**Kick-off: guided pneumatic cylinder, 160 mm stroke**

We supply machine builders, who bolt our units into handling lines. They keep asking for a pneumatic cylinder with its guide built in, to push, lift, clamp and stop goods. Today they pair a plain cylinder with a separate guide, which takes too much room. Plan for 3,000 a year.

**Performance**
- Stroke 160 mm, driven both ways.
- At least 825 N of useful push at 6 bar. Supply is filtered air at 1 to 10 bar.
- Payload 20 kg, carried close to the tool face. Speed 0.6 m/s.
- The unit stops itself and its payload at both ends, without outside shock absorbers.
- Fully extended, with 250 N across the stroke at the tool face, that face stays within 0.5 mm of its true line. Goods on a conveyor may run into it from the side.
- Works from -20 to +80 °C in factory air.

**Room**
- Retracted, at most 330 mm long, 165 mm wide and 72 mm high. The fixed body alone is at most 235 mm long, because it sits in a pocket.
- At most 8.5 kg.

**What it must fit**
- Machine: two rows of three holes, 64 mm apart, at 0, 40 and 120 mm along each row. They take M6 screws from above or M8 from below. For mounting on edge, four M8 holes on 80 x 46 mm in the left side. All M8 holes take 12 mm centring sleeves.
- Tool: four M8 holes on 60 x 40 mm, also with 12 mm sleeves.
- Air: G1/4 to ISO 228-1, with a choice of the right side or the top.
- Customers add their own magnetic switches for size 8 T-slots. These must sit within the top face and read both end positions.

Materials, processes and suppliers are open.

The designer's answer:

## What the push, the side load and the stop ask for

**Push.** I allow 30% for friction, so 825 N needs about 1,178 N at 6 bar. A 40 mm bore gives 754 N. A 50 mm bore gives π/4 × 50² × 0.6 = 1,178 N, and 1,963 N at 10 bar. Lifting 20 kg and about 3.7 kg of moving parts takes 232 N.

**Side load.** 250 N acts on the tool face, 178 mm in front of the body at full stroke.

**Stop.** At 0.6 m/s the moving parts alone carry ½ × 3.7 × 0.6² = 0.67 J. With 20 kg on, that becomes 4.3 J.

## Fitting piston and guides into 72 mm of height

| Choice | Taken | Alternative, and why it loses |
|---|---|---|
| Place of the guides | One rod each side of the piston, in its plane | Above it: 50 mm bore + 32 mm bush + three 4 mm walls = 94 mm, over 72 |
| Guide bearing | Plain bronze bushes | Ball bushes run easier, but side hits dent their tracks, and 0.5 mm doesn't need them |
| Rear bushes | End 114 mm from the front | At the rear face: the rods must still reach 212 mm when extended, so the unit is over 390 mm long retracted |
| End stops | Elastomer rings in the piston | Air cushions: about 20 mm more at each end makes the body 252 mm, over 235 |
| Cap fastening | Retaining rings inside the bore | Bolted end plates add length outside the body |

The body is 148 x 64 x 212 mm. The mounting rows, at 32 mm from the middle, pass between the bore and the guides. With the guides at 55 mm, each 6.8 mm hole has at least 3.6 mm of wall on both sides. That diameter clears an M6 screw and is also the M8 tapping size, so one hole serves both mountings.

The cylinder axis lies 29.6 mm up. This leaves 1.6 mm under the retaining-ring groove and about as much between that groove and the switch slots.

## Two rods that hold the tool face to 0.5 mm

The bush centres lie 20 and 99 mm behind the front face, 79 mm apart. Each front bush carries 125 × (198 + 79) / 79 = 438 N, or 0.58 MPa over 25 x 30 mm.

- Bending of a 25 mm rod: 125 × 198² × 277 / (3 × 200,000 × 18,900) = 0.12 mm.
- Tilt within 0.08 mm of play: 0.04 + 0.08 × 198 / 79 = 0.24 mm.

The total is 0.36 mm. Rods of 20 mm would bend 0.29 mm and bring it to 0.53 mm, which fails.

The play can't be much smaller. From 20 to 80 °C an aluminium body outgrows a steel plate by about 12 × 10⁻⁶ × 110 × 60 = 0.08 mm across the guide pitch.

Each rod is 281 mm long. At full stroke its full diameter ends 114 mm inside the body, level with the end of the rear bush.

## Piston, magnet and the stop

Two like aluminium halves enclose a ring magnet, a wear ring and an O-ring between them. A lip seal sits in each half. An M12 x 1.25 nut at 40 N m holds them on the 20 mm piston rod with about 18 kN.

A polyurethane ring of 55 Shore D snaps into each outer face and stands out 2 mm. I estimate that 1 J at 10 bar takes 1.1 mm of this at 7.2 kN, and 1.7 mm at 80 °C. Air pushes on the piston directly, so the nut sees 7.2 − 1.96 = 5.2 kN. At least 7 kN of clamping should remain after bedding in and at -20 °C. But a cold ring is stiffer and makes the blow harder: its force on the nut and the retaining rings at -20 °C must be worked out before release.

The 7.2 kN passes through a cap to its retaining ring. On the groove's shoulder it gives 7,200 / (π/4 × (56² − 53²)) = 28 MPa, a little more where the ring has its gap. That gap is placed over the thin wall at the base.

## Getting air in without cutting a seal

Each end has a G1/4 port in the right side and one in the top. A 4.5 mm cross drilling joins both to the chamber, passing at least 2.15 mm above the right guide bore. The two top ports are plugged. At 0.6 m/s air moves through the drilling at 1,963 × 0.6 / 15.9 = 74 m/s.

The piston enters from the back. Its free lips measure 50.7 mm and pass the rear drilling inside a 52 mm seat, then a 20° cone closes them into the bore. No seal crosses the front drilling. The caps' O-rings measure about 52.7 mm as fitted, and pass the ring grooves through a 53 mm mouth.

## Materials and processes at 3,000 a year

| Piece | Material | Process, and what it asks of the shape |
|---|---|---|
| Housing | aluminium 6063-T6 | Extruded with three holes, sawn, milled, bored, anodised; bush seats step down from the front, so one clamping aligns them |
| Yoke plate | steel C45 | Milled from flat bar, ground, zinc plated |
| Guide rods (2) | stainless 420 | Turned, induction hardened, centreless ground; one plain diameter |
| Piston rod | stainless 420, bought tempered | Turned, flats milled, ground |
| Piston halves (2) | aluminium 6061-T6 | Turned, magnet pocket milled |
| Front and rear caps | aluminium 6061-T6 | Turned, anodised |
| Cushion rings (2) | TPU | Injection moulded; 3° draft on the beads |

Bought parts are the four sintered bronze bushes, PTFE-lined rod bush, seals, wipers, O-rings, wear ring, magnet, retaining rings, plugs, nut, washer and screws. There are no cables. The hoses, the 5/2 valve and, where the unit lifts, a check valve belong to the machine.

## Putting it together from both ends

1. Press in the rear guide bushes, the front ones, then the wipers, all from the front.
2. Fit the front cap with its bush, seal and O-ring, and set its retaining ring.
3. Build the piston on its rod and feed it in from the back.
4. Slide in the guide rods and offer up the yoke. Its pockets have 0.2 to 0.28 mm of play, so the rods align themselves before the screws are tightened.
5. Tighten the outer M10 screws, then the middle one, to 35 N m. Hexagon keys hold the guide rods by their tails; two flats in a yoke pocket hold the piston rod.
6. Fit the rear cap, its ring and the plugs.

For service, prop a lifted load and let the air out of both ends. Only then take off the yoke and the rear retaining ring, and push the piston rod back: it drives out the rear cap, and the piston follows.

## Check against the brief

| Target | Verdict |
|---|---|
| Stroke 160 mm | Met: 212 − 14.5 − 16.5 (caps) − 21 (piston with its rings) = 160 mm |
| 825 N at 6 bar | To be tested: holds if friction stays under 30% |
| 1 to 10 bar | To be tested: starting at 1 bar, and the wall at the ring groove |
| 20 kg payload | Met at 6 bar, where lifting takes 232 N; at 1 bar the piston gives only 196 N and can't lift it. With 30% friction that takes 232 / 0.7 = 331 N, so a bore of about 65 mm, and 65 + two 4 mm walls + 5.1 mm of switch slot = 78 mm, over 72. Question to the buyer: may lifting start at 2.5 bar, where even pulling leaves 0.7 × 412 = 289 N? |
| 0.6 m/s, stopping itself | Empty: 0.67 J is within 1 J, speed to be tested. **Missed with 20 kg**: arrival is limited to √(2 × 1 / 23.7) = 0.29 m/s |
| Tool face within 0.5 mm | Met by calculation, 0.36 mm. Side hits aren't shown: the buyer must give the goods' mass and speed, so that the load on rods and bushes can be worked out |
| -20 to +80 °C | To be tested: heat uses up nearly all the guide play and softens the cushions, and cold hardens them |
| 330 x 165 x 72 mm, body 235 mm | Met: 294 x 148 x 64 mm, body 212 mm. Retracted, the guide rods stand out 64 mm behind the body. Question to the buyer: is the pocket open there? |
| 8.5 kg | Met: about 7.4 kg, from the pieces' volumes |
| Mounting, tool and air connections | Met: rows 64 mm apart, holes at 0, 40 and 120 mm; 80 x 46 mm in the left side; 60 x 40 mm on the yoke; 12 mm recesses at every M8; G1/4 right and top |
| Switches | Slots and magnet fitted; flush seat and reading to be tested |

These points stay open:

- A loaded unit must be throttled on its exhaust. Air cushions would stop more, but don't fit the body length. Shorter ones must be worked out for 4.3 J and the air's push, in the 235 − 212 = 23 mm still free, at about 0.4 kg. If they fall short, the buyer must choose between a 252 mm body and arriving at 0.29 m/s with 20 kg.
- The guide bores are open at the back, with no wiper. In heavy dust the machine must cover them.
- There is no brake, so a vertical load drops when the air is vented. Where the unit lifts, the machine builder must screw a pilot-operated check valve directly into the port whose air bears the load: a rear one if the yoke pushes the load up, a front one if the load hangs from it. The instructions packed with each unit, still to be written, must say so, and ask for a valve that suits 10 bar and the temperatures on site. Air then stays trapped in the cylinder and must be let out before service, once the load is propped.
- The gap behind the yoke closes to 2 mm with full force, and the machine must guard it. The space behind the body, where the guide rods' tails come out, needs a guard too.
- The cushion forces rest on an assumed stiffness and need a test first.

The model below still lacks the air cushions. They hold up its release until they are proven or the buyer has chosen otherwise.

design.py (build123d, millimetres) builds the pieces and their assembly, and ends with product, the parts list, where each made piece names the folder of its shop programs. Its other words: bodies: what moves as one, the first standing still; joins: how the copies of a body hold; joints: a tree, each at 0 in the pose drawn; flexible: thin and springy; stops: copies that meet at the end of a range; cables: drawn only; order: each copy with the way it comes from, and how far; show: about six seconds of the product at work; stands: false if it is held, hung or bolted down; mounted: what a wall, door or bench holds; carries: the load of its use; yearly: how many are made in a year; spec: the ratings, loads, sizes and flows of such a product; drives: what moves each axis; tools: tool points with their payload.

FILE: design.py
"""Guided pneumatic cylinder: 50 bore, 160 stroke, plain-bearing guide, drawn retracted.

x runs across the housing, y along the stroke from the housing's front face, z up from its mounting face.
"""

import math

from build123d import *


# Drive
BORE, BORE_TOLERANCE = 50, 0.039  # H8 after anodising
STROKE = 160
OVERALL_LENGTH = 294
AXIS_Z = 29.6
GUIDE_X = 55
WORKING_BAR, HIGHEST_BAR = 6, 10

# Edges and fits
LEAD_IN = 0.5
EDGE_BREAK = 0.3
RUNNING_PLAY = 0.05
GUIDE_PLAY = 0.08  # also takes up what the housing grows more than the steel yoke, from -20 to +80 C
PRESS = 0.04  # of the bushes, before anodising, which adds 0.01 to 0.02
DRILL_POINT = 140

# Threads, drawn plain at the major diameter: major diameter, pitch, tapping drill
M8_D, M8_PITCH, M8_CORE = 8, 1.25, 6.8
M10_D, M10_PITCH, M10_CORE = 10, 1.5, 8.5
M12_D, M12_PITCH = 12, 1.25
PORT_D, PORT_PITCH, PORT_CORE = 13.157, 1.337, 11.8  # G1/4 to ISO 228-1

# Housing section
WIDTH, HEIGHT, LENGTH = 148, 64, 212
CORNER = 2
SWITCH_SLOT_X, SWITCH_SLOT_MOUTH, SWITCH_SLOT_DEPTH = 7.9, 5.1, 5.1  # T-slot for size 8 cylinder switches
SWITCH_SLOT_WIDTH, SWITCH_SLOT_LIP = 6.5, 1.8  # undercut
CHANNEL_X, CHANNEL_MOUTH, CHANNEL_DEPTH, CHANNEL_SLOPE = 20.3, 8.4, 6, 10
SLOT_RADIUS, UNDERCUT_RADIUS = 0.4, 0.3
GUIDE_WAY_D = 28  # clear way for the guide rods, open at the back where they stand out

# Mounting holes: M6 from above, or M8 from below or from the left side
MOUNT_X = 32
MOUNT_FIRST_Y, MOUNT_GRID = 32.5, 40
MOUNT_YS = [MOUNT_FIRST_Y + MOUNT_GRID * k for k in (0, 1, 3)]
MOUNT_HEAD_D = 11  # for ISO 4762 M6
MOUNT_HEAD_DEPTH = 7
MOUNT_THREAD_DEPTH = 20
SLEEVE_D, SLEEVE_TOLERANCE = 12, 0.018  # recess for a 12 h7 centring sleeve, H7 after coating
SLEEVE_DEPTH = 2.6
SIDE_MOUNT_PITCH, SIDE_THREAD_DEPTH, SIDE_DRILL_DEPTH = 46, 14, 16.5
MOUNT_HOLES = [(side * MOUNT_X, y) for side in (-1, 1) for y in MOUNT_YS]
SIDE_HOLES = [(y, (HEIGHT + side * SIDE_MOUNT_PITCH) / 2) for side in (-1, 1) for y in MOUNT_YS[1:]]

# Air ports: the front pair draws the yoke back, the rear pair drives it out
TOP_PORT_X = 42.4
TOP_PORT_YS = (17.5, 197.5)
TOP_PORT_MOUTH_D = 14.5
TOP_PORT_THREAD, TOP_PORT_DEPTH = 12.2, 15
SIDE_PORT_Z, SIDE_PORT_THREAD, SIDE_PORT_DEPTH = 53, 11.5, 14  # working ports in the right side
SIDE_PORT_MOUTH_D = 13.6  # leaves a flat seat up to 18 across for a fitting's sealing ring
AIRWAY_D, AIRWAY_Z, AIRWAY_END_X = 4.5, 50, 13  # cross drillings
AIRWAY_FROM_END = 13.5  # between the cap's O-ring and the lips' travel, even with a cushion pressed flat
SIDE_PORT_YS = (AIRWAY_FROM_END, LENGTH - AIRWAY_FROM_END)
PLUG_LENGTH, PLUG_SOCKET_DEPTH = 10, 5  # DIN 906 R1/4
PLUG_TOP_D, PLUG_SOCKET = 11.4, 7

# Cap seats and retaining rings, DIN 472 53 x 2
CAP_SEAT_D, CAP_MOUTH_D = 52, 53  # the wider mouth lets the cap's O-ring pass the ring groove untouched
COLLAR_LENGTH, CAP_STOP_ANGLE = 1, 30  # one cone from mouth to seat leads the O-ring in and stops the cap's collar
FRONT_SEAT_DEPTH = 12.5
REAR_SEAT_DEPTH = AIRWAY_FROM_END + AIRWAY_D / 2  # the piston goes in here: the airway opens into the seat, 0.65 clear of the free lips
BORE_LEAD_ANGLE = 20  # from the seat's wall down to the bore, with no step
RING_GROOVE_D, RING_GROOVE_WIDTH, RING_GROOVE_RADIUS = 56, 2.15, 0.1
RING_MARGIN = 4.5  # the standard's edge margin, three times the groove's depth
RING_GROOVE_END = RING_MARGIN + RING_GROOVE_WIDTH
CAP_MOUTH_DEPTH = RING_GROOVE_END + COLLAR_LENGTH
RING_THICKNESS, RING_BACK, RING_TIP, RING_LUG, RING_EYE_D, RING_GAP = 2, 4.9, 2.8, 6.7, 2.5, 14

# Caps
CAP_PLAY = 0.1
CAP_D, COLLAR_D = CAP_SEAT_D - CAP_PLAY, CAP_MOUTH_D - 2 * CAP_PLAY
CAP_BOSS_D, CAP_NOSE_D = 34, 44  # air runs round the nose
FRONT_CAP_LENGTH = 14.5
NUT_POCKET_D, NUT_POCKET_DEPTH = 23, 11
CAP_ORING_BORE, CAP_ORING_CORD = 49, 1.5
CAP_GROOVE_D, CAP_GROOVE_WIDTH = 49.7, 2.1  # squeezes the cord by 23%
CAP_OUTER_LAND, CAP_INNER_LAND = 2.25, 1  # the outer land bears on the ring
CAP_GROOVE_MIDDLE = RING_GROOVE_END + CAP_OUTER_LAND + CAP_GROOVE_WIDTH / 2
CAP_FLANGE_END = CAP_GROOVE_MIDDLE + CAP_GROOVE_WIDTH / 2 + CAP_INNER_LAND

# Piston rod, its bush (wall to ISO 3547) and its seal
ROD_D = 20
ROD_BUSH_D, ROD_BUSH_LENGTH = 23, 8
ROD_CLEAR_D = 20.6
ROD_SEAL_D, ROD_SEAL_WIDTH, ROD_SEAL_MOUTH_D, ROD_SEAL_MOUTH = 26, 4.3, 23, 1.2
ROD_LEAD_LENGTH, ROD_LEAD_ANGLE = 2, 20  # lead-in past the lips
NOSE_D, NOSE_FLATS, NOSE_LENGTH = 18.5, 16, 3  # two flats key the rod into the yoke, on a neck that passes the seal's lips untouched
ROD_THREAD_DEPTH, ROD_DRILL_DEPTH = 19, 23.5
PILOT_D = 14  # centres both piston halves
RELIEF_D, RELIEF_WIDTH = 10.2, 2.5  # behind the M12 thread
KEY_FLATS, KEY_DEPTH = 6, 7  # a hexagon key holds the rod while its nut is tightened
KEY_PILOT, KEY_CHIP_ROOM = 0.2, 2  # what a socket's drilled hole is wider and deeper than its hexagon
LIP_SQUEEZE, LIP_WIDTH = 0.35, 0.9  # sealing lips are drawn at their free size

# Piston: two like halves
PISTON_D, PISTON_HALF = 49.2, 8.5
PISTON_SEAL_ROOT_D, PISTON_SEAL_WIDTH, PISTON_GROOVE_WIDTH, PISTON_LAND = 42, 3.25, 3.5, 1
WEAR_SEAT_D, WEAR_SEAT_WIDTH = 46.9, 4.2  # ISO 10766; the halves' rims meet over the magnet and carry the ring's whole width
WEAR_RING_D, WEAR_RING_WIDTH, WEAR_RING_SLIT = 49.9, 4, 2
MAGNET_D, MAGNET_BORE, MAGNET_WIDTH, MAGNET_PLAY = 44, 34, 4, 0.2
PISTON_ORING_CORD, PISTON_ORING_CHAMFER = 1.5, 1.5  # the two chamfers make a vee groove that squeezes the cord by 16%
RECESS_D, RECESS_DEPTH, UNDERCUT_D, UNDERCUT_WIDTH = 38, 4.5, 39.6, 1.5
NUT_FLATS, NUT_HEIGHT = 18, 12  # ISO 8674
WASHER_D, WASHER_BORE, WASHER_THICKNESS = 20, 13, 2  # ISO 7092
PISTON_WEB = PISTON_HALF - RECESS_DEPTH
SEAL_HEEL = WEAR_SEAT_WIDTH / 2 + PISTON_LAND
MAGNET_HUB_D, MAGNET_POCKET_D, MAGNET_POCKET_DEPTH = MAGNET_BORE - MAGNET_PLAY, MAGNET_D + MAGNET_PLAY, (MAGNET_WIDTH + MAGNET_PLAY) / 2
PILOT_LENGTH = 2 * PISTON_WEB - LEAD_IN
SPIGOT_LENGTH = 2 * PISTON_WEB + WASHER_THICKNESS + NUT_HEIGHT + 2 * LEAD_IN

# Cushion rings: the tall round bead meets the cap first, the low flat one backs it up.
# An impact of 1 J at 10 bar takes about 1.1 of the 2 that they stand out, at about 7 kN, and 1.7 at 80 C.
CUSHION_BORE, CUSHION_BASE, CUSHION_PLAY = 24.4, 3.2, 0.15
TALL_BEAD, TALL_BEAD_WIDTH, TALL_BEAD_CROWN = 6.5, 3, 0.4
LOW_BEAD, LOW_BEAD_WIDTH, BEAD_DRAFT = 6.3, 2.5, 3
CUSHION_NOTCHES, CUSHION_NOTCH_WIDTH = 4, 3  # let air under the seated piston

# Guide: sintered bushes to ISO 2795, their bores drawn as fitted, in stepped seats that are bored from the front
GUIDE_D = 25
FRONT_BUSH_D, REAR_BUSH_D, BUSH_LENGTH = 32, 30, 30
FRONT_BUSH_END, REAR_BUSH_END = 35, 114  # the rods still fill the rear bushes at full stroke
GREASE_ROOM_D = 30.6
TAIL_KEY_FLATS, TAIL_KEY_DEPTH = 10, 8  # a hexagon key in its tail holds each rod against its screw
WIPER_WIDTH, WIPER_WALL, WIPER_PRESS = 4, 1.2, 0.25

# Yoke plate
YOKE_WIDTH, YOKE_HEIGHT, YOKE_THICKNESS, YOKE_CORNER = 146, 62, 16, 1.5
YOKE_GAP = 2
TOOL_PITCH_X, TOOL_PITCH_Z = 60, 40
SCREW_POCKET_D = 18
SCREW_POCKET_DEPTH, SCREW_CLEAR_D = 7.5, 11
ROD_POCKET_DEPTH, ROD_POCKET_PLAY = 3, 0.2  # the rods align themselves before they are tightened
NOSE_POCKET_DEPTH = NOSE_LENGTH + ROD_LEAD_LENGTH  # holds the piston rod's neck and lead-in, so that neither reaches the wiper
NOSE_RELIEF_DEPTH, NOSE_POCKET_RADIUS = 2.2, 4.5
ROD_XS = (-GUIDE_X, 0, GUIDE_X)
ROD_DROP = HEIGHT / 2 - AXIS_Z

# Yoke screws, ISO 14580 M10 with a T50 socket
SCREW_HEAD_D, SCREW_HEAD_RADIUS = 16, 0.8
SCREW_HEAD_HEIGHT, SCREW_LENGTH = 6.9, 20
SOCKET_POINTS_D, SOCKET_ROOTS_D, SOCKET_LOBE_RADIUS, SOCKET_RIM_RADIUS = 9.1, 6.5, 0.85, 0.2
SOCKET_DEPTH, SOCKET_CONE = 3.6, 1.3

# Places along the stroke
YOKE_FACE_Y = -YOKE_GAP - YOKE_THICKNESS
GUIDE_NOSE_Y, ROD_NOSE_Y = -YOKE_GAP - ROD_POCKET_DEPTH, -YOKE_GAP - NOSE_POCKET_DEPTH
GUIDE_ROD_LENGTH = YOKE_FACE_Y + OVERALL_LENGTH - GUIDE_NOSE_Y
PISTON_REACH = PISTON_WEB + TALL_BEAD
PISTON_Y = FRONT_CAP_LENGTH + STROKE + PISTON_REACH
REAR_CAP_LENGTH = LENGTH - PISTON_Y - PISTON_REACH
ROD_SHANK_LENGTH = PISTON_Y - PISTON_WEB - ROD_NOSE_Y

FROM_BASE = (Align.CENTER, Align.CENTER, Align.MIN)
FROM_TOP = (Align.CENTER, Align.CENTER, Align.MAX)


def tan(degrees):
    return math.tan(math.radians(degrees))


def half_section(*corners):
    """The half section of a round piece or hole, through corners given as (diameter, z)."""
    with BuildSketch(Plane.XZ) as section:
        with BuildLine():
            Polyline(*[(d / 2, z) for d, z in corners], close=True)
        make_face()
    return section.sketch


def rims(part, d, *heights):
    """The round edges of diameter d at the given heights of a piece whose axis is z."""
    circles = part.edges().filter_by(GeomType.CIRCLE)
    return [e for e in circles if math.isclose(2 * e.radius, d) and any(abs(e.arc_center.Z - z) < 1e-6 for z in heights)]


def point_length(d):
    """Length of a drill's point."""
    return d / 2 / tan(DRILL_POINT / 2)


def stepped_hole(*corners):
    """What a set of tools takes out below a face: corners are (diameter, depth) from the mouth inward."""
    with BuildPart(mode=Mode.PRIVATE) as hole:
        closing = [(0, -corners[-1][1])] if corners[-1][0] else []
        revolve(half_section((0, 0), *[(d, -depth) for d, depth in corners], *closing), Axis.Z)
    return hole.part


def mouth(d, size=LEAD_IN):
    """The two corners of a hole's lead-in chamfer."""
    return (d + 2 * size, 0), (d, size)


def sleeve_recess(thread_depth):
    """Corners of a centring recess and the M8 thread under it."""
    return *mouth(SLEEVE_D, EDGE_BREAK), (SLEEVE_D, SLEEVE_DEPTH), (M8_D, SLEEVE_DEPTH), (M8_D, thread_depth)


def port(mouth_d, thread_depth, depth):
    """A countersunk G1/4 port with a flat floor."""
    return stepped_hole(*mouth(PORT_D, (mouth_d - PORT_D) / 2), (PORT_D, thread_depth), (PORT_CORE, thread_depth), (PORT_CORE, depth))


def cap_stop(d):
    """The corner of diameter d on the cone where a cap's collar meets the housing."""
    return d, CAP_MOUTH_DEPTH + (CAP_MOUTH_D - d) / 2 / tan(CAP_STOP_ANGLE)


def bore_lead(d, seat_depth):
    """The corner of diameter d on the cone from a cap's seat to the bore."""
    return d, seat_depth + (CAP_SEAT_D - d) / 2 / tan(BORE_LEAD_ANGLE)


def cap_seat(depth):
    """Mouth, ring groove and the cap's seat, and the lead-in to the bore behind them."""
    steps = stepped_hole(
        *mouth(CAP_MOUTH_D), (CAP_MOUTH_D, RING_MARGIN), (RING_GROOVE_D, RING_MARGIN), (RING_GROOVE_D, RING_GROOVE_END), (CAP_MOUTH_D, RING_GROOVE_END),
        cap_stop(CAP_MOUTH_D), cap_stop(CAP_SEAT_D), bore_lead(CAP_SEAT_D, depth), bore_lead(BORE, depth))
    with BuildPart(mode=Mode.PRIVATE) as seat:
        add(steps)
        fillet(rims(seat, RING_GROOVE_D, -RING_MARGIN, -RING_GROOVE_END), RING_GROOVE_RADIUS)
    return seat.part


def key_socket(flats, depth):
    """A hexagon socket, broached into a countersunk hole."""
    d, drilled = flats + KEY_PILOT, depth + KEY_CHIP_ROOM
    hole = stepped_hole(*mouth(d), (d, drilled), (0, drilled + point_length(d)))
    with BuildPart(mode=Mode.PRIVATE) as socket:
        add(hole)
        with BuildSketch():
            RegularPolygon(flats / 2, 6, major_radius=False)
        extrude(amount=-depth)
    return socket.part


def screw_hole():
    """The blind M10 hole in a rod's nose."""
    return stepped_hole(
        *mouth(M10_D, EDGE_BREAK), (M10_D, ROD_THREAD_DEPTH), (M10_CORE, ROD_THREAD_DEPTH), (M10_CORE, ROD_DRILL_DEPTH),
        (0, ROD_DRILL_DEPTH + point_length(M10_CORE)))


def housing_outline():
    """The outside of the extrusion, seen from the front."""
    with BuildSketch(Plane.XZ) as outline:
        Rectangle(WIDTH, HEIGHT, align=(Align.CENTER, Align.MIN))
        chamfer(outline.vertices(), CORNER)
        with Locations((-SWITCH_SLOT_X, HEIGHT - SWITCH_SLOT_DEPTH), (SWITCH_SLOT_X, HEIGHT - SWITCH_SLOT_DEPTH)):
            Rectangle(SWITCH_SLOT_MOUTH, SWITCH_SLOT_DEPTH, align=(Align.CENTER, Align.MIN), mode=Mode.SUBTRACT)
            Rectangle(SWITCH_SLOT_WIDTH, SWITCH_SLOT_DEPTH - SWITCH_SLOT_LIP, align=(Align.CENTER, Align.MIN), mode=Mode.SUBTRACT)
        with Locations((-CHANNEL_X, HEIGHT - CHANNEL_DEPTH / 2), (CHANNEL_X, HEIGHT - CHANNEL_DEPTH / 2)):
            Trapezoid(CHANNEL_MOUTH, CHANNEL_DEPTH, 90 - CHANNEL_SLOPE, rotation=180, mode=Mode.SUBTRACT)
        band = outline.vertices().filter_by_position(Axis.X, -MOUNT_X, MOUNT_X)
        under_lips = band.filter_by_position(Axis.Y, HEIGHT - SWITCH_SLOT_LIP - 0.1, HEIGHT - SWITCH_SLOT_LIP + 0.1)
        fillet(band - under_lips, SLOT_RADIUS)
        fillet(under_lips, UNDERCUT_RADIUS)
    return outline.sketch


def make_housing():
    front = Plane.XZ
    rear = Plane((0, LENGTH, 0), x_dir=(1, 0, 0), z_dir=(0, 1, 0))
    rear_bush_start = REAR_BUSH_END - BUSH_LENGTH
    guide_bore = stepped_hole(
        *mouth(FRONT_BUSH_D), (FRONT_BUSH_D, FRONT_BUSH_END), (GREASE_ROOM_D, FRONT_BUSH_END),
        (GREASE_ROOM_D, rear_bush_start - (GREASE_ROOM_D - REAR_BUSH_D) / 2), (REAR_BUSH_D, rear_bush_start), (REAR_BUSH_D, REAR_BUSH_END),
        (GUIDE_WAY_D, REAR_BUSH_END), (GUIDE_WAY_D, LENGTH - LEAD_IN), (GUIDE_WAY_D + 2 * LEAD_IN, LENGTH))
    base_thread = stepped_hole(*sleeve_recess(MOUNT_THREAD_DEPTH))
    side_thread = stepped_hole(
        *sleeve_recess(SIDE_THREAD_DEPTH), (M8_CORE, SIDE_THREAD_DEPTH), (M8_CORE, SIDE_DRILL_DEPTH), (0, SIDE_DRILL_DEPTH + point_length(M8_CORE)))
    airway_depth = WIDTH / 2 - AIRWAY_END_X
    airway = stepped_hole((AIRWAY_D, 0), (AIRWAY_D, airway_depth), (0, airway_depth + point_length(AIRWAY_D)))
    front_seat, rear_seat = cap_seat(FRONT_SEAT_DEPTH), cap_seat(REAR_SEAT_DEPTH)
    top_port = port(TOP_PORT_MOUTH_D, TOP_PORT_THREAD, TOP_PORT_DEPTH)
    side_port = port(SIDE_PORT_MOUTH_D, SIDE_PORT_THREAD, SIDE_PORT_DEPTH)
    outline = housing_outline()
    with BuildPart() as housing:
        with BuildSketch(front) as block:
            Rectangle(WIDTH, HEIGHT, align=(Align.CENTER, Align.MIN))
            chamfer(block.vertices(), CORNER)
        extrude(amount=-LENGTH)
        chamfer(housing.edges().filter_by(Plane.XZ), EDGE_BREAK)
        extrude(outline, -LENGTH, mode=Mode.INTERSECT)
        # Cylinder bore, cap seats and guide bores
        with Locations(front), Locations((0, AXIS_Z)):
            Hole(BORE / 2)
            add(front_seat, mode=Mode.SUBTRACT)
        with Locations(rear), Locations((0, -AXIS_Z)):
            add(rear_seat, mode=Mode.SUBTRACT)
        with Locations(front), Locations((-GUIDE_X, AXIS_Z), (GUIDE_X, AXIS_Z)):
            add(guide_bore, mode=Mode.SUBTRACT)
        # Mounting holes
        with Locations(*[(x, y, HEIGHT) for x, y in MOUNT_HOLES]):
            CounterBoreHole(M8_CORE / 2, MOUNT_HEAD_D / 2, MOUNT_HEAD_DEPTH)
        with Locations(*[Location((x, y, 0), (180, 0, 0)) for x, y in MOUNT_HOLES]):
            add(base_thread, mode=Mode.SUBTRACT)
        with Locations(*[Location((-WIDTH / 2, y, z), (0, -90, 0)) for y, z in SIDE_HOLES]):
            add(side_thread, mode=Mode.SUBTRACT)
        # Ports, and the cross drillings that join each pair to its chamber
        with Locations(*[(TOP_PORT_X, y, HEIGHT) for y in TOP_PORT_YS]):
            add(top_port, mode=Mode.SUBTRACT)
        with Locations(*[Location((WIDTH / 2, y, SIDE_PORT_Z), (0, 90, 0)) for y in SIDE_PORT_YS]):
            add(side_port, mode=Mode.SUBTRACT)
        with Locations(*[Location((WIDTH / 2, y, AIRWAY_Z), (0, 90, 0)) for y in SIDE_PORT_YS]):
            add(airway, mode=Mode.SUBTRACT)
    return housing.part


def make_yoke_plate():
    """Its back lies on z = 0, its tool face looks up."""
    tool_hole = stepped_hole(*sleeve_recess(YOKE_THICKNESS))
    d = GUIDE_D + ROD_POCKET_PLAY
    rod_pockets = [stepped_hole(*mouth(d), (d, depth)) for depth in (ROD_POCKET_DEPTH, NOSE_RELIEF_DEPTH, ROD_POCKET_DEPTH)]
    with BuildPart() as yoke:
        with BuildSketch() as outline:
            Rectangle(YOKE_WIDTH, YOKE_HEIGHT)
            chamfer(outline.vertices(), YOKE_CORNER)
        extrude(amount=YOKE_THICKNESS)
        chamfer(yoke.edges().filter_by(Plane.XY), EDGE_BREAK)
        with Locations(*[(x, -ROD_DROP, YOKE_THICKNESS) for x in ROD_XS]):
            CounterBoreHole(SCREW_CLEAR_D / 2, SCREW_POCKET_D / 2, SCREW_POCKET_DEPTH)
        with Locations((0, 0, YOKE_THICKNESS)), GridLocations(TOOL_PITCH_X, TOOL_PITCH_Z, 2, 2):
            add(tool_hole, mode=Mode.SUBTRACT)
        for x, pocket in zip(ROD_XS, rod_pockets):
            with Locations(Location((x, -ROD_DROP, 0), (180, 0, 0))):
                add(pocket, mode=Mode.SUBTRACT)
        # The pocket for the piston rod's flats
        with BuildSketch(Plane.XY.offset(NOSE_RELIEF_DEPTH)), Locations((0, -ROD_DROP)):
            RectangleRounded(NOSE_D + ROD_POCKET_PLAY, NOSE_FLATS + ROD_POCKET_PLAY, NOSE_POCKET_RADIUS)
        extrude(amount=NOSE_POCKET_DEPTH - NOSE_RELIEF_DEPTH, mode=Mode.SUBTRACT)
        relief_floor = yoke.faces().filter_by(Plane.XY).sort_by(Axis.Z)[1]
        chamfer(relief_floor.inner_wires()[0].edges(), EDGE_BREAK)
    return yoke.part


def make_guide_rod():
    """Its nose is at z = 0, its tail toward -z."""
    d = GUIDE_D - GUIDE_PLAY
    section = half_section(
        (0, 0), (d - 2 * LEAD_IN, 0), (d, -LEAD_IN), (d, ROD_LEAD_LENGTH - GUIDE_ROD_LENGTH),
        (d - 2 * ROD_LEAD_LENGTH * tan(ROD_LEAD_ANGLE), -GUIDE_ROD_LENGTH), (0, -GUIDE_ROD_LENGTH))
    hole, socket = screw_hole(), key_socket(TAIL_KEY_FLATS, TAIL_KEY_DEPTH)
    with BuildPart() as rod:
        revolve(section, Axis.Z)
        add(hole, mode=Mode.SUBTRACT)
        with Locations(Location((0, 0, -GUIDE_ROD_LENGTH), (180, 0, 0))):
            add(socket, mode=Mode.SUBTRACT)
    return rod.part


def make_piston_rod():
    """Its nose is at z = 0, its spigot toward -z."""
    d, pilot_d = ROD_D - RUNNING_PLAY, PILOT_D - RUNNING_PLAY
    shoulder = -ROD_SHANK_LENGTH
    pilot_end, tip = shoulder - PILOT_LENGTH, shoulder - SPIGOT_LENGTH
    section = half_section(
        (0, 0), (NOSE_D, 0), (NOSE_D, -NOSE_LENGTH), (d, -NOSE_LENGTH - ROD_LEAD_LENGTH), (d, shoulder),
        (pilot_d, shoulder), (pilot_d, pilot_end), (RELIEF_D, pilot_end), (RELIEF_D, pilot_end - RELIEF_WIDTH),
        (M12_D, pilot_end - RELIEF_WIDTH), (M12_D, tip), (0, tip))
    hole, socket = screw_hole(), key_socket(KEY_FLATS, KEY_DEPTH)
    with BuildPart() as rod:
        revolve(section, Axis.Z)
        chamfer(rims(rod, NOSE_D, 0) + rims(rod, d, shoulder), EDGE_BREAK)
        chamfer(rims(rod, pilot_d, pilot_end), LEAD_IN)
        chamfer(rims(rod, M12_D, tip), 2 * LEAD_IN)
        add(hole, mode=Mode.SUBTRACT)
        with BuildSketch():
            Circle(ROD_D / 2)
            Rectangle(ROD_D, NOSE_FLATS, mode=Mode.SUBTRACT)
        extrude(amount=-NOSE_LENGTH, mode=Mode.SUBTRACT)
        with Locations(Location((0, 0, tip), (180, 0, 0))):
            add(socket, mode=Mode.SUBTRACT)
    return rod.part


def make_piston_half():
    """The face that meets the other half lies on z = 0."""
    groove_end = SEAL_HEEL + PISTON_GROOVE_WIDTH
    section = half_section(
        (PILOT_D, 0), (WEAR_SEAT_D, 0), (WEAR_SEAT_D, WEAR_SEAT_WIDTH / 2), (PISTON_D, WEAR_SEAT_WIDTH / 2),
        (PISTON_D, SEAL_HEEL), (PISTON_SEAL_ROOT_D, SEAL_HEEL), (PISTON_SEAL_ROOT_D, groove_end), (PISTON_D, groove_end), (PISTON_D, PISTON_HALF),
        (RECESS_D, PISTON_HALF), (RECESS_D, PISTON_WEB + UNDERCUT_WIDTH), (UNDERCUT_D, PISTON_WEB + UNDERCUT_WIDTH),
        (UNDERCUT_D, PISTON_WEB), (PILOT_D, PISTON_WEB))
    with BuildPart() as half:
        revolve(section, Axis.Z)
        with BuildSketch():
            Circle(MAGNET_POCKET_D / 2)
            Circle(MAGNET_HUB_D / 2, mode=Mode.SUBTRACT)
        extrude(amount=MAGNET_POCKET_DEPTH, mode=Mode.SUBTRACT)
        chamfer(rims(half, PILOT_D, 0), PISTON_ORING_CHAMFER)
        chamfer(rims(half, PISTON_D, PISTON_HALF) + rims(half, RECESS_D, PISTON_HALF), LEAD_IN)
        chamfer(rims(half, MAGNET_HUB_D, 0) + rims(half, MAGNET_POCKET_D, 0) + rims(half, PILOT_D, PISTON_WEB), EDGE_BREAK)
    return half.part


def cap_body(length):
    """What both caps share: boss, collar, flange with its O-ring groove, and nose. The outer face lies on z = 0, the nose looks up."""
    groove_start, groove_end = CAP_GROOVE_MIDDLE - CAP_GROOVE_WIDTH / 2, CAP_GROOVE_MIDDLE + CAP_GROOVE_WIDTH / 2
    section = half_section(
        (0, 0), (CAP_BOSS_D, 0), (CAP_BOSS_D, RING_GROOVE_END), (COLLAR_D, RING_GROOVE_END), cap_stop(COLLAR_D), cap_stop(CAP_D),
        (CAP_D, groove_start), (CAP_GROOVE_D, groove_start), (CAP_GROOVE_D, groove_end), (CAP_D, groove_end),
        (CAP_D, CAP_FLANGE_END), (CAP_NOSE_D, CAP_FLANGE_END), (CAP_NOSE_D, length), (0, length))
    with BuildPart(mode=Mode.PRIVATE) as body:
        revolve(section, Axis.Z)
        chamfer(rims(body, CAP_BOSS_D, 0) + rims(body, CAP_NOSE_D, length), LEAD_IN)
        chamfer(rims(body, CAP_D, CAP_FLANGE_END) + rims(body, COLLAR_D, RING_GROOVE_END), EDGE_BREAK)
    return body.part


def make_front_cap():
    body = cap_body(FRONT_CAP_LENGTH)
    groove_end, bush_start = ROD_SEAL_MOUTH + ROD_SEAL_WIDTH, FRONT_CAP_LENGTH - ROD_BUSH_LENGTH
    bore = half_section(
        (0, 0), (ROD_SEAL_MOUTH_D, 0), (ROD_SEAL_MOUTH_D, ROD_SEAL_MOUTH), (ROD_SEAL_D, ROD_SEAL_MOUTH), (ROD_SEAL_D, groove_end),
        (ROD_CLEAR_D, groove_end), (ROD_CLEAR_D, bush_start), (ROD_BUSH_D, bush_start), (ROD_BUSH_D, FRONT_CAP_LENGTH), (0, FRONT_CAP_LENGTH))
    with BuildPart() as cap:
        add(body)
        revolve(bore, Axis.Z, mode=Mode.SUBTRACT)
        chamfer(rims(cap, ROD_SEAL_MOUTH_D, 0) + rims(cap, ROD_BUSH_D, FRONT_CAP_LENGTH), LEAD_IN)
    return cap.part


def make_rear_cap():
    body = cap_body(REAR_CAP_LENGTH)
    with BuildPart() as cap:
        add(body)
        with Locations((0, 0, REAR_CAP_LENGTH)):
            Hole(NUT_POCKET_D / 2, NUT_POCKET_DEPTH)
        chamfer(rims(cap, NUT_POCKET_D, REAR_CAP_LENGTH), LEAD_IN)
    return cap.part


def make_cushion_ring():
    """Its base lies on z = 0; the barb round the base snaps into the piston's undercut."""
    barb_r, barb_top = UNDERCUT_D / 2 - CUSHION_PLAY, UNDERCUT_WIDTH - CUSHION_PLAY
    outer_r, inner_r = RECESS_D / 2 - CUSHION_PLAY, CUSHION_BORE / 2
    lean = tan(BEAD_DRAFT)
    crown_start = TALL_BEAD - TALL_BEAD_CROWN
    crown_out, crown_in = outer_r - lean * (crown_start - barb_top), outer_r - TALL_BEAD_WIDTH + lean * (crown_start - CUSHION_BASE)
    with BuildPart() as ring:
        with BuildSketch(Plane.XZ):
            with BuildLine():
                Polyline(
                    (crown_in, crown_start), (outer_r - TALL_BEAD_WIDTH, CUSHION_BASE), (inner_r + LOW_BEAD_WIDTH, CUSHION_BASE),
                    (inner_r + LOW_BEAD_WIDTH - lean * (LOW_BEAD - CUSHION_BASE), LOW_BEAD), (inner_r + lean * LOW_BEAD, LOW_BEAD), (inner_r, 0),
                    (outer_r, 0), (barb_r, barb_top - LEAD_IN), (barb_r, barb_top), (outer_r, barb_top), (crown_out, crown_start))
                ThreePointArc((crown_out, crown_start), ((crown_out + crown_in) / 2, TALL_BEAD), (crown_in, crown_start))
            make_face()
        revolve(axis=Axis.Z)
        with Locations((0, 0, RECESS_DEPTH)), PolarLocations((outer_r + inner_r) / 2, CUSHION_NOTCHES):
            Box(RECESS_D - CUSHION_BORE, CUSHION_NOTCH_WIDTH, TALL_BEAD, align=FROM_BASE, mode=Mode.SUBTRACT)
    return ring.part


# Bought parts


def make_wear_ring():
    with BuildPart() as ring:
        Cylinder(WEAR_RING_D / 2, WEAR_RING_WIDTH)
        Hole(WEAR_SEAT_D / 2)
        chamfer(rims(ring, WEAR_RING_D, -WEAR_RING_WIDTH / 2, WEAR_RING_WIDTH / 2), EDGE_BREAK)
        Box(WEAR_RING_SLIT, BORE, WEAR_RING_WIDTH, align=(Align.CENTER, Align.MAX, Align.CENTER), mode=Mode.SUBTRACT)
    return ring.part


def make_yoke_screw():
    # The hollows between the lobes touch the lobes on both sides.
    lobe_centre, root_r, half_step = SOCKET_POINTS_D / 2 - SOCKET_LOBE_RADIUS, SOCKET_ROOTS_D / 2, math.radians(30)
    along, across = lobe_centre * math.cos(half_step), lobe_centre * math.sin(half_step)
    hollow_r = ((root_r - along) ** 2 + across**2 - SOCKET_LOBE_RADIUS**2) / (2 * (SOCKET_LOBE_RADIUS - root_r + along))
    lobe, hollow = Vector(0, lobe_centre), Vector(0, root_r + hollow_r).rotate(Axis.Z, 30)
    touch = lobe + (hollow - lobe).normalized() * SOCKET_LOBE_RADIUS
    before = Vector(-touch.X, touch.Y)
    with BuildPart(mode=Mode.PRIVATE) as socket:
        with BuildSketch():
            with BuildLine():
                for turn in range(0, 360, 60):
                    ThreePointArc(*[p.rotate(Axis.Z, turn) for p in (before, Vector(0, SOCKET_POINTS_D / 2), touch)])
                    ThreePointArc(touch.rotate(Axis.Z, turn), Vector(0, root_r).rotate(Axis.Z, turn + 30), before.rotate(Axis.Z, turn + 60))
            make_face()
        extrude(amount=-SOCKET_DEPTH - SOCKET_CONE)
        revolve(half_section((0, 0), (M10_D, 0), (M10_D, -SOCKET_DEPTH), (0, -SOCKET_DEPTH - SOCKET_CONE)), Axis.Z, mode=Mode.INTERSECT)
    with BuildPart() as screw:
        Cylinder(SCREW_HEAD_D / 2, SCREW_HEAD_HEIGHT, align=FROM_BASE)
        Cylinder(M10_D / 2, SCREW_LENGTH, align=FROM_TOP)
        fillet(rims(screw, SCREW_HEAD_D, SCREW_HEAD_HEIGHT), SCREW_HEAD_RADIUS)
        chamfer(rims(screw, M10_D, -SCREW_LENGTH), M10_PITCH / 2)
        with Locations((0, 0, SCREW_HEAD_HEIGHT)):
            add(socket.part, mode=Mode.SUBTRACT)
        fillet(screw.faces().sort_by(Axis.Z)[-1].inner_wires()[0].edges(), SOCKET_RIM_RADIUS)
    return screw.part


def make_port_plug():
    with BuildPart() as plug:
        Cylinder(PORT_D / 2, PLUG_LENGTH, align=FROM_TOP)
        chamfer(plug.edges().filter_by(GeomType.CIRCLE), (PORT_D - PLUG_TOP_D) / 2)
        with BuildSketch():
            RegularPolygon(PLUG_SOCKET / 2, 6, major_radius=False, rotation=30)
        extrude(amount=-PLUG_SOCKET_DEPTH, mode=Mode.SUBTRACT)
    return plug.part


def make_piston_nut():
    outside = 1.2 * NUT_FLATS
    crown = (outside - NUT_FLATS) / 2 * tan(30)
    crowned = half_section((M12_D, 0), (NUT_FLATS, 0), (outside, crown), (outside, NUT_HEIGHT - crown), (NUT_FLATS, NUT_HEIGHT), (M12_D, NUT_HEIGHT))
    with BuildPart() as nut:
        with BuildSketch():
            RegularPolygon(NUT_FLATS / 2, 6, major_radius=False)
        extrude(amount=NUT_HEIGHT)
        revolve(crowned, Axis.Z, mode=Mode.INTERSECT)
    return nut.part


def make_piston_washer():
    with BuildPart() as washer:
        Cylinder(WASHER_D / 2, WASHER_THICKNESS, align=FROM_BASE)
        Hole(WASHER_BORE / 2)
    return washer.part


def make_bush(bore, d, length):
    with BuildPart() as bush:
        Cylinder((d + PRESS) / 2, length, align=FROM_BASE)
        Hole(bore / 2)
        chamfer(bush.edges().filter_by(GeomType.CIRCLE), EDGE_BREAK)
    return bush.part


def make_front_guide_bush():
    return make_bush(GUIDE_D, FRONT_BUSH_D, BUSH_LENGTH)


def make_rear_guide_bush():
    return make_bush(GUIDE_D, REAR_BUSH_D, BUSH_LENGTH)


def make_rod_bush():
    return make_bush(ROD_D, ROD_BUSH_D, ROD_BUSH_LENGTH)


def make_magnet_ring():
    with BuildPart() as magnet:
        Cylinder(MAGNET_D / 2, MAGNET_WIDTH)
        Hole(MAGNET_BORE / 2)
        chamfer(magnet.edges().filter_by(GeomType.CIRCLE), EDGE_BREAK)
    return magnet.part


def make_retaining_ring():
    offset = (RING_BACK - RING_TIP) / 2
    eye_r = (RING_GROOVE_D - RING_LUG) / 2 - EDGE_BREAK
    eye_x = (RING_GAP + RING_LUG) / 2
    eyes = [(side * eye_x, math.sqrt(eye_r**2 - eye_x**2)) for side in (-1, 1)]
    with BuildPart() as ring:
        Cylinder(RING_GROOVE_D / 2, RING_THICKNESS, align=FROM_BASE)
        fillet(ring.edges().filter_by(GeomType.CIRCLE), RING_GROOVE_RADIUS)
        with BuildSketch():
            with Locations((0, offset)):
                Circle(RING_GROOVE_D / 2 - RING_BACK + offset)
            Rectangle(2 * eye_x, RING_GROOVE_D, align=(Align.CENTER, Align.MIN))
            with Locations(*eyes):
                Circle(RING_LUG / 2, mode=Mode.SUBTRACT)
                Circle(RING_EYE_D / 2)
        extrude(amount=RING_THICKNESS, mode=Mode.SUBTRACT)
    return ring.part


def make_oring(bore, cord):
    with BuildPart() as ring:
        Torus((bore + cord) / 2, cord / 2)
    return ring.part


def make_cap_oring():
    return make_oring(CAP_ORING_BORE, CAP_ORING_CORD)


def make_piston_oring():
    return make_oring(PILOT_D, PISTON_ORING_CORD)


def lips(inner_d, outer_d, heel, tip):
    """Corners of a U-seal's open side, from the outer lip to the inner one."""
    outer, inner, middle = outer_d + 2 * LIP_SQUEEZE, inner_d - 2 * LIP_SQUEEZE, (inner_d + outer_d) / 2
    floor = (heel + tip) / 2
    return (outer, tip), (outer - 2 * LIP_WIDTH, tip), (middle + LIP_WIDTH, floor), (middle - LIP_WIDTH, floor), (inner + 2 * LIP_WIDTH, tip), (inner, tip)


def make_piston_seal():
    """Its heel lies on z = 0, its lips look up toward the pressure."""
    section = half_section((PISTON_SEAL_ROOT_D, 0), (PISTON_D, 0), *lips(PISTON_SEAL_ROOT_D, BORE, 0, PISTON_SEAL_WIDTH))
    with BuildPart() as seal:
        revolve(section, Axis.Z)
    return seal.part


def make_rod_seal():
    """Its heel lies on z = 0, with the sealing lips above and the wiper below."""
    wiper_tip = -ROD_SEAL_MOUTH
    section = half_section(
        (ROD_CLEAR_D + LIP_WIDTH, 0), (ROD_D - LIP_SQUEEZE, wiper_tip), (ROD_D + LIP_WIDTH, wiper_tip), (ROD_SEAL_MOUTH_D, -LEAD_IN), (ROD_SEAL_MOUTH_D, 0),
        (ROD_SEAL_D, 0), *lips(ROD_D, ROD_SEAL_D, 0, ROD_SEAL_WIDTH - EDGE_BREAK))
    with BuildPart() as seal:
        revolve(section, Axis.Z)
    return seal.part


def make_guide_wiper():
    """Its back lies on z = 0, its lip looks up and in toward the rod."""
    d, lip_d = FRONT_BUSH_D + WIPER_PRESS, GUIDE_D - LIP_SQUEEZE
    section = half_section(
        (GUIDE_D + LIP_WIDTH, 0), (d, 0), (d, WIPER_WIDTH), (d - 2 * WIPER_WALL, WIPER_WIDTH), (d - 2 * WIPER_WALL, WIPER_WALL),
        (GUIDE_D + 3 * LIP_WIDTH, WIPER_WALL), (lip_d + 2 * LIP_WIDTH, WIPER_WIDTH), (lip_d, WIPER_WIDTH))
    with BuildPart() as wiper:
        revolve(section, Axis.Z)
        chamfer(rims(wiper, d, 0), EDGE_BREAK)
    return wiper.part


def forward(y, x=0, z=AXIS_Z):
    """A place along the stroke for a piece whose z points toward the yoke."""
    return Location((x, y, z), (90, 0, 0))


def backward(y, x=0):
    """A place along the stroke for a piece whose z points toward the rear cap."""
    return Location((x, y, AXIS_Z), (-90, 0, 0))

if __name__ == "__main__":
    guide_xs = (-GUIDE_X, GUIDE_X)
    guide_rod, front_bush, rear_bush, wiper = make_guide_rod(), make_front_guide_bush(), make_rear_guide_bush(), make_guide_wiper()
    piston_half, piston_seal, cushion = make_piston_half(), make_piston_seal(), make_cushion_ring()
    cap_oring, retaining_ring, screw, plug = make_cap_oring(), make_retaining_ring(), make_yoke_screw(), make_port_plug()
    assembly = Compound(children=[
        Location() * make_housing(),  # Housing-1
        *[backward(FRONT_BUSH_END - BUSH_LENGTH, x) * front_bush for x in guide_xs],  # Front guide bush
        *[backward(REAR_BUSH_END - BUSH_LENGTH, x) * rear_bush for x in guide_xs],  # Rear guide bush
        *[forward(FRONT_BUSH_END - BUSH_LENGTH, x) * wiper for x in guide_xs],  # Guide wiper
        backward(0) * make_front_cap(),  # Front cap-1
        backward(FRONT_CAP_LENGTH - ROD_BUSH_LENGTH) * make_rod_bush(),  # Rod bush-1
        backward(ROD_SEAL_MOUTH) * make_rod_seal(),  # Rod seal-1
        backward(CAP_GROOVE_MIDDLE) * cap_oring,  # Cap O-ring-1
        backward(RING_MARGIN) * retaining_ring,  # Retaining ring-1
        forward(LENGTH) * make_rear_cap(),  # Rear cap-1
        forward(LENGTH - CAP_GROOVE_MIDDLE) * cap_oring,  # Cap O-ring-2
        backward(LENGTH - RING_MARGIN - RING_THICKNESS) * retaining_ring,  # Retaining ring-2
        *[Location((TOP_PORT_X, y, HEIGHT)) * plug for y in TOP_PORT_YS],  # Port plug
        forward(ROD_NOSE_Y) * make_piston_rod(),  # Piston rod-1
        forward(PISTON_Y) * piston_half,  # Piston half-1
        backward(PISTON_Y) * piston_half,  # Piston half-2
        backward(PISTON_Y) * make_piston_oring(),  # Piston O-ring-1
        backward(PISTON_Y) * make_magnet_ring(),  # Magnet ring-1
        backward(PISTON_Y) * make_wear_ring(),  # Wear ring-1
        forward(PISTON_Y - SEAL_HEEL) * piston_seal,  # Piston seal-1
        backward(PISTON_Y + SEAL_HEEL) * piston_seal,  # Piston seal-2
        forward(PISTON_Y - PISTON_WEB) * cushion,  # Cushion ring-1
        backward(PISTON_Y + PISTON_WEB) * cushion,  # Cushion ring-2
        backward(PISTON_Y + PISTON_WEB) * make_piston_washer(),  # Piston washer-1
        backward(PISTON_Y + PISTON_WEB + WASHER_THICKNESS) * make_piston_nut(),  # Piston nut-1
        *[forward(GUIDE_NOSE_Y, x) * guide_rod for x in guide_xs],  # Guide rod
        forward(-YOKE_GAP, z=HEIGHT / 2) * make_yoke_plate(),  # Yoke plate-1
        *[forward(YOKE_FACE_Y + SCREW_POCKET_DEPTH, x) * screw for x in ROD_XS],  # Yoke screw
    ])

FRONT, REAR = [0, -1, 0], [0, 1, 0]
RATED_PUSH, PEAK_PUSH = (round(math.pi / 4 * BORE**2 * bar / 10) for bar in (WORKING_BAR, HIGHEST_BAR))
TOOL_POINT = [0, YOKE_FACE_Y, HEIGHT / 2]
PAYLOAD_KG = 20  # close to the yoke, and arriving at 0.29 m/s at most; 0.6 m/s holds without a load
IMPACT = 7200  # newtons on a cap when a cushion takes 1 J at 10 bar

product = {
    "name": "Guided pneumatic cylinder, 50 bore x 160 stroke",
    "yearly": 3000,
    "pieces": {
        "Housing": {"folder": "housing", "material": "aluminium 6063-T6", "finish": "anodised aluminium"},
        "Yoke plate": {"folder": "yoke_plate", "material": "steel C45", "finish": "zinc steel"},
        "Guide rod": {"folder": "guide_rod", "material": "stainless steel 420", "finish": "stainless steel"},
        # The bar is bought tempered (1.4021 QT800), and bears the nut's preload
        "Piston rod": {"folder": "piston_rod", "material": "stainless steel 420", "finish": "stainless steel"},
        "Piston half": {"folder": "piston_half", "material": "aluminium 6061-T6", "finish": "aluminium"},
        "Front cap": {"folder": "front_cap", "material": "aluminium 6061-T6", "finish": "anodised aluminium"},
        "Rear cap": {"folder": "rear_cap", "material": "aluminium 6061-T6", "finish": "anodised aluminium"},
        "Cushion ring": {"folder": "cushion_ring", "material": "TPU", "finish": "#d9b44a plastic"},
        "Wear ring": {"bought": f"slit piston guide ring ISO 10766 {BORE}x{WEAR_SEAT_D}x{WEAR_RING_WIDTH}, acetal",
                      "material": "acetal (POM)", "finish": "white plastic", "grams": 1.2},
        "Yoke screw": {"bought": f"six-lobe cheese head screw ISO 14580 M{M10_D}x{SCREW_LENGTH}, 8.8",
                       "material": "steel", "finish": "zinc steel", "grams": 20,
                       "threads": [{"male": True, "d": M10_D, "pitch": M10_PITCH, "from": [0, 0, 0], "to": [0, 0, -SCREW_LENGTH]}]},
        "Port plug": {"bought": "hexagon socket pipe plug DIN 906 R1/4, with thread sealant", "material": "steel", "finish": "zinc steel", "grams": 8,
                      "threads": [{"male": True, "d": PORT_D, "pitch": PORT_PITCH, "from": [0, 0, 0], "to": [0, 0, -PLUG_LENGTH]}]},
        "Piston nut": {"bought": f"high hexagon nut ISO 8674 M{M12_D}x{M12_PITCH}, class 8", "material": "steel", "finish": "zinc steel", "grams": 16,
                       "threads": [{"male": False, "d": M12_D, "pitch": M12_PITCH, "from": [0, 0, 0], "to": [0, 0, NUT_HEIGHT]}]},
        "Piston washer": {"bought": f"small washer ISO 7092 {WASHER_BORE}x{WASHER_D}x{WASHER_THICKNESS}", "material": "steel", "finish": "zinc steel", "grams": 3},
        "Front guide bush": {"bought": f"oil-filled sintered bronze bush ISO 2795 {GUIDE_D}x{FRONT_BUSH_D}x{BUSH_LENGTH}",
                             "material": "sintered bronze", "finish": "bronze", "grams": 64},
        "Rear guide bush": {"bought": f"oil-filled sintered bronze bush ISO 2795 {GUIDE_D}x{REAR_BUSH_D}x{BUSH_LENGTH}",
                            "material": "sintered bronze", "finish": "bronze", "grams": 44},
        "Rod bush": {"bought": f"wrapped PTFE-lined bush {ROD_D}x{ROD_BUSH_D}x{ROD_BUSH_LENGTH}",
                     "material": "phosphor bronze", "finish": "bronze", "grams": 6.5},
        "Magnet ring": {"bought": f"bonded ferrite ring magnet {MAGNET_D}x{MAGNET_BORE}x{MAGNET_WIDTH}, magnetised axially",
                        "material": "ferrite", "finish": "dark grey plastic", "grams": 9},
        "Retaining ring": {"bought": f"internal circlip DIN 472 {CAP_MOUTH_D}x{RING_THICKNESS}",
                           "material": "spring steel", "finish": "blackened steel", "grams": 9, "flexible": True},
        "Cap O-ring": {"bought": f"ORING {CAP_ORING_BORE}x{CAP_ORING_CORD}", "material": "rubber NBR"},
        "Piston O-ring": {"bought": f"ORING {PILOT_D}x{PISTON_ORING_CORD}", "material": "rubber NBR"},
        "Piston seal": {"bought": f"pneumatic piston lip seal {BORE}x{PISTON_SEAL_ROOT_D}x{PISTON_SEAL_WIDTH}, polyurethane",
                        "material": "TPU", "finish": "#2f6fb0 rubber", "grams": 2},
        "Rod seal": {"bought": f"pneumatic rod lip seal with wiper {ROD_D}x{ROD_SEAL_D}, polyurethane",
                     "material": "TPU", "finish": "#2f6fb0 rubber", "grams": 1},
        "Guide wiper": {"bought": f"wiper ring {GUIDE_D}x{FRONT_BUSH_D}x{WIPER_WIDTH}, NBR", "material": "rubber NBR", "finish": "black rubber", "grams": 2},
    },
    "bodies": {
        "housing": ["Housing-1"],
        "slide": [
            "Yoke plate-1", "Yoke screw-1", "Yoke screw-2", "Yoke screw-3", "Guide rod-1", "Guide rod-2", "Piston rod-1", "Piston half-1", "Piston half-2",
            "Piston O-ring-1", "Magnet ring-1", "Wear ring-1", "Piston seal-1", "Piston seal-2", "Cushion ring-1", "Cushion ring-2",
            "Piston washer-1", "Piston nut-1"],
    },
    "joins": [
        *[[f"{piece}-{n}", "Housing-1", "press"] for piece in ("Front guide bush", "Rear guide bush", "Guide wiper") for n in (1, 2)],
        *[[f"Retaining ring-{n}", "Housing-1", "snap"] for n in (1, 2)],
        *[[f"Cushion ring-{n}", f"Piston half-{n}", "snap"] for n in (1, 2)],
        ["Rod bush-1", "Front cap-1", "press"],
        # Locking compound in the threads. The screws are tightened to 35 N m and the nut to 40:
        # of its 18 kN, 7 or more are left after bedding in and at -20 C, and an impact pulls on it with 5.2.
        ["Piston nut-1", "Piston rod-1", "glue"],
        *[[f"Yoke screw-{n}", rod, "glue"] for n, rod in enumerate(("Guide rod-1", "Piston rod-1", "Guide rod-2"), 1)],
    ],
    "joints": [{"name": "stroke", "type": "slide", "on": "housing", "moves": "slide", "at": [0, 0, AXIS_Z], "axis": FRONT, "range": [0, STROKE]}],
    "stops": [
        {"joint": "stroke", "at": 0, "between": ["Cushion ring-2", "Rear cap-1"]},
        {"joint": "stroke", "at": STROKE, "between": ["Cushion ring-1", "Front cap-1"]},
    ],
    # The drive is the air between bore and piston. It pushes 1178 N at 6 bar and 1963 N at 10, and pulls 16% less; only the push is listed
    "drives": [{"joint": "stroke", "by": ["Housing-1", "Piston half-2"], "rated": RATED_PUSH, "peak": PEAK_PUSH, "speed": 600, "brake": False}],
    # The yoke's face reaches from 18 to 178 in front of the housing. The gap behind it closes with full force: the machine must guard it.
    "tools": [{"on": "Yoke plate-1", "at": TOOL_POINT, "payload_kg": PAYLOAD_KG}],
    # Supply: filtered air at 1 to 10 bar from an outside 5/2 valve, through the two G1/4 side ports. An outside dump valve stops it; where it lifts, the machine's check valve in the port holds the load.
    # Nothing in it is electric: the switches that read the piston's magnet from the T-slots are sold apart.
    "cables": [],
    "order": [
        {"put": ["Housing-1"]},
        {"put": ["Rear guide bush-1", "Rear guide bush-2"], "from": FRONT, "travel": REAR_BUSH_END + 5},
        {"put": ["Front guide bush-1", "Front guide bush-2"], "from": FRONT, "travel": FRONT_BUSH_END + 5},
        {"put": ["Guide wiper-1", "Guide wiper-2"], "from": FRONT, "travel": 10},
        {"group": "bearing cap", "steps": [
            {"put": ["Front cap-1"]},
            {"put": ["Rod bush-1"], "from": REAR, "travel": 15},
            {"put": ["Rod seal-1"], "from": FRONT, "travel": 10},
            {"put": ["Cap O-ring-1"], "from": REAR, "travel": 15},
        ]},
        {"put": ["@bearing cap"], "from": FRONT, "travel": 25},
        {"put": ["Retaining ring-1"], "from": FRONT, "travel": 10},
        {"group": "piston", "steps": [
            {"put": ["Piston rod-1"]},
            {"group": "front half", "steps": [
                {"put": ["Piston half-1"]},
                {"put": ["Piston seal-1"], "from": FRONT, "travel": 10},
                {"put": ["Cushion ring-1"], "from": FRONT, "travel": 10},
            ]},
            {"put": ["@front half"], "from": REAR, "travel": 35},
            {"put": ["Piston O-ring-1"], "from": REAR, "travel": 25},
            {"put": ["Magnet ring-1"], "from": REAR, "travel": 25},
            {"put": ["Wear ring-1"], "from": REAR, "travel": 25},
            {"put": ["Piston half-2"], "from": REAR, "travel": 25},
            {"put": ["Piston washer-1"], "from": REAR, "travel": 20},
            {"put": ["Piston nut-1"], "from": REAR, "travel": 20},
            {"put": ["Piston seal-2"], "from": REAR, "travel": 20},
            {"put": ["Cushion ring-2"], "from": REAR, "travel": 20},
        ]},
        {"put": ["@piston"], "from": REAR, "travel": LENGTH + 10},
        {"put": ["Guide rod-1", "Guide rod-2"], "from": FRONT, "travel": GUIDE_ROD_LENGTH + 5},
        {"put": ["Yoke plate-1"], "from": FRONT, "travel": 15},
        # Hexagon keys hold the guide rods by their tails; the piston rod's flats lie in the yoke's pocket.
        {"put": ["Yoke screw-1", "Yoke screw-3"], "from": FRONT, "travel": 40},
        {"put": ["Yoke screw-2"], "from": FRONT, "travel": 40},
        {"group": "end cap", "steps": [
            {"put": ["Rear cap-1"]},
            {"put": ["Cap O-ring-2"], "from": FRONT, "travel": 12},
        ]},
        {"put": ["@end cap"], "from": REAR, "travel": 20},
        {"put": ["Retaining ring-2"], "from": REAR, "travel": 10},
        {"put": ["Port plug-1", "Port plug-2"], "from": [0, 0, 1], "travel": 15},
    ],
    "show": [
        {"move": {"stroke": STROKE}, "seconds": 1.6},
        {"move": {"stroke": STROKE}, "seconds": 0.6},
        {"move": {"stroke": 0}, "seconds": 1.6},
        {"move": {"stroke": 0}, "seconds": 0.4},
        {"move": {"stroke": STROKE}, "seconds": 0.8},
        {"move": {"stroke": STROKE}, "seconds": 0.3},
        {"move": {"stroke": 0}, "seconds": 0.8},
    ],
    "carries": [{"on": ["Yoke plate-1"], "newtons": round(9.81 * PAYLOAD_KG)}],
    "stands": False,
    "mounted": ["Housing-1"],
    "spec": {
        "size": [OVERALL_LENGTH, WIDTH, HEIGHT],
        "grams": 7400,
        "mates": [["Housing-1", "G1/4"], ["Housing-1", "M8"], ["Yoke plate-1", "M8"]],
        "work": [{"drive": "stroke", "by": "fluid", "out": "stroke", "travel": STROKE, "newtons": round(0.7 * RATED_PUSH), "rated": RATED_PUSH}],
        "loads": [
            {"in": "Housing-1", "bar": HIGHEST_BAR},
            {"on": "Yoke plate-1", "newtons": PEAK_PUSH, "way": REAR, "at": TOOL_POINT},
            {"on": "Yoke plate-1", "newtons": 250, "way": [0, 0, -1], "at": TOOL_POINT},
            {"on": "Front cap-1", "newtons": IMPACT, "way": FRONT},
            {"on": "Rear cap-1", "newtons": IMPACT, "way": REAR},
        ],
        "flows": [
            {"of": "air", "bar": HIGHEST_BAR, "in": [WIDTH / 2 - 2, SIDE_PORT_YS[0], SIDE_PORT_Z], "out": [0, LENGTH / 2, AXIS_Z + BORE / 3], "bore": 4},
            {"of": "air", "bar": HIGHEST_BAR, "in": [WIDTH / 2 - 2, SIDE_PORT_YS[1], SIDE_PORT_Z], "out": [0, LENGTH / 2, AXIS_Z + BORE / 3], "open": {"stroke": STROKE}, "bore": 4},
        ],
    },
}
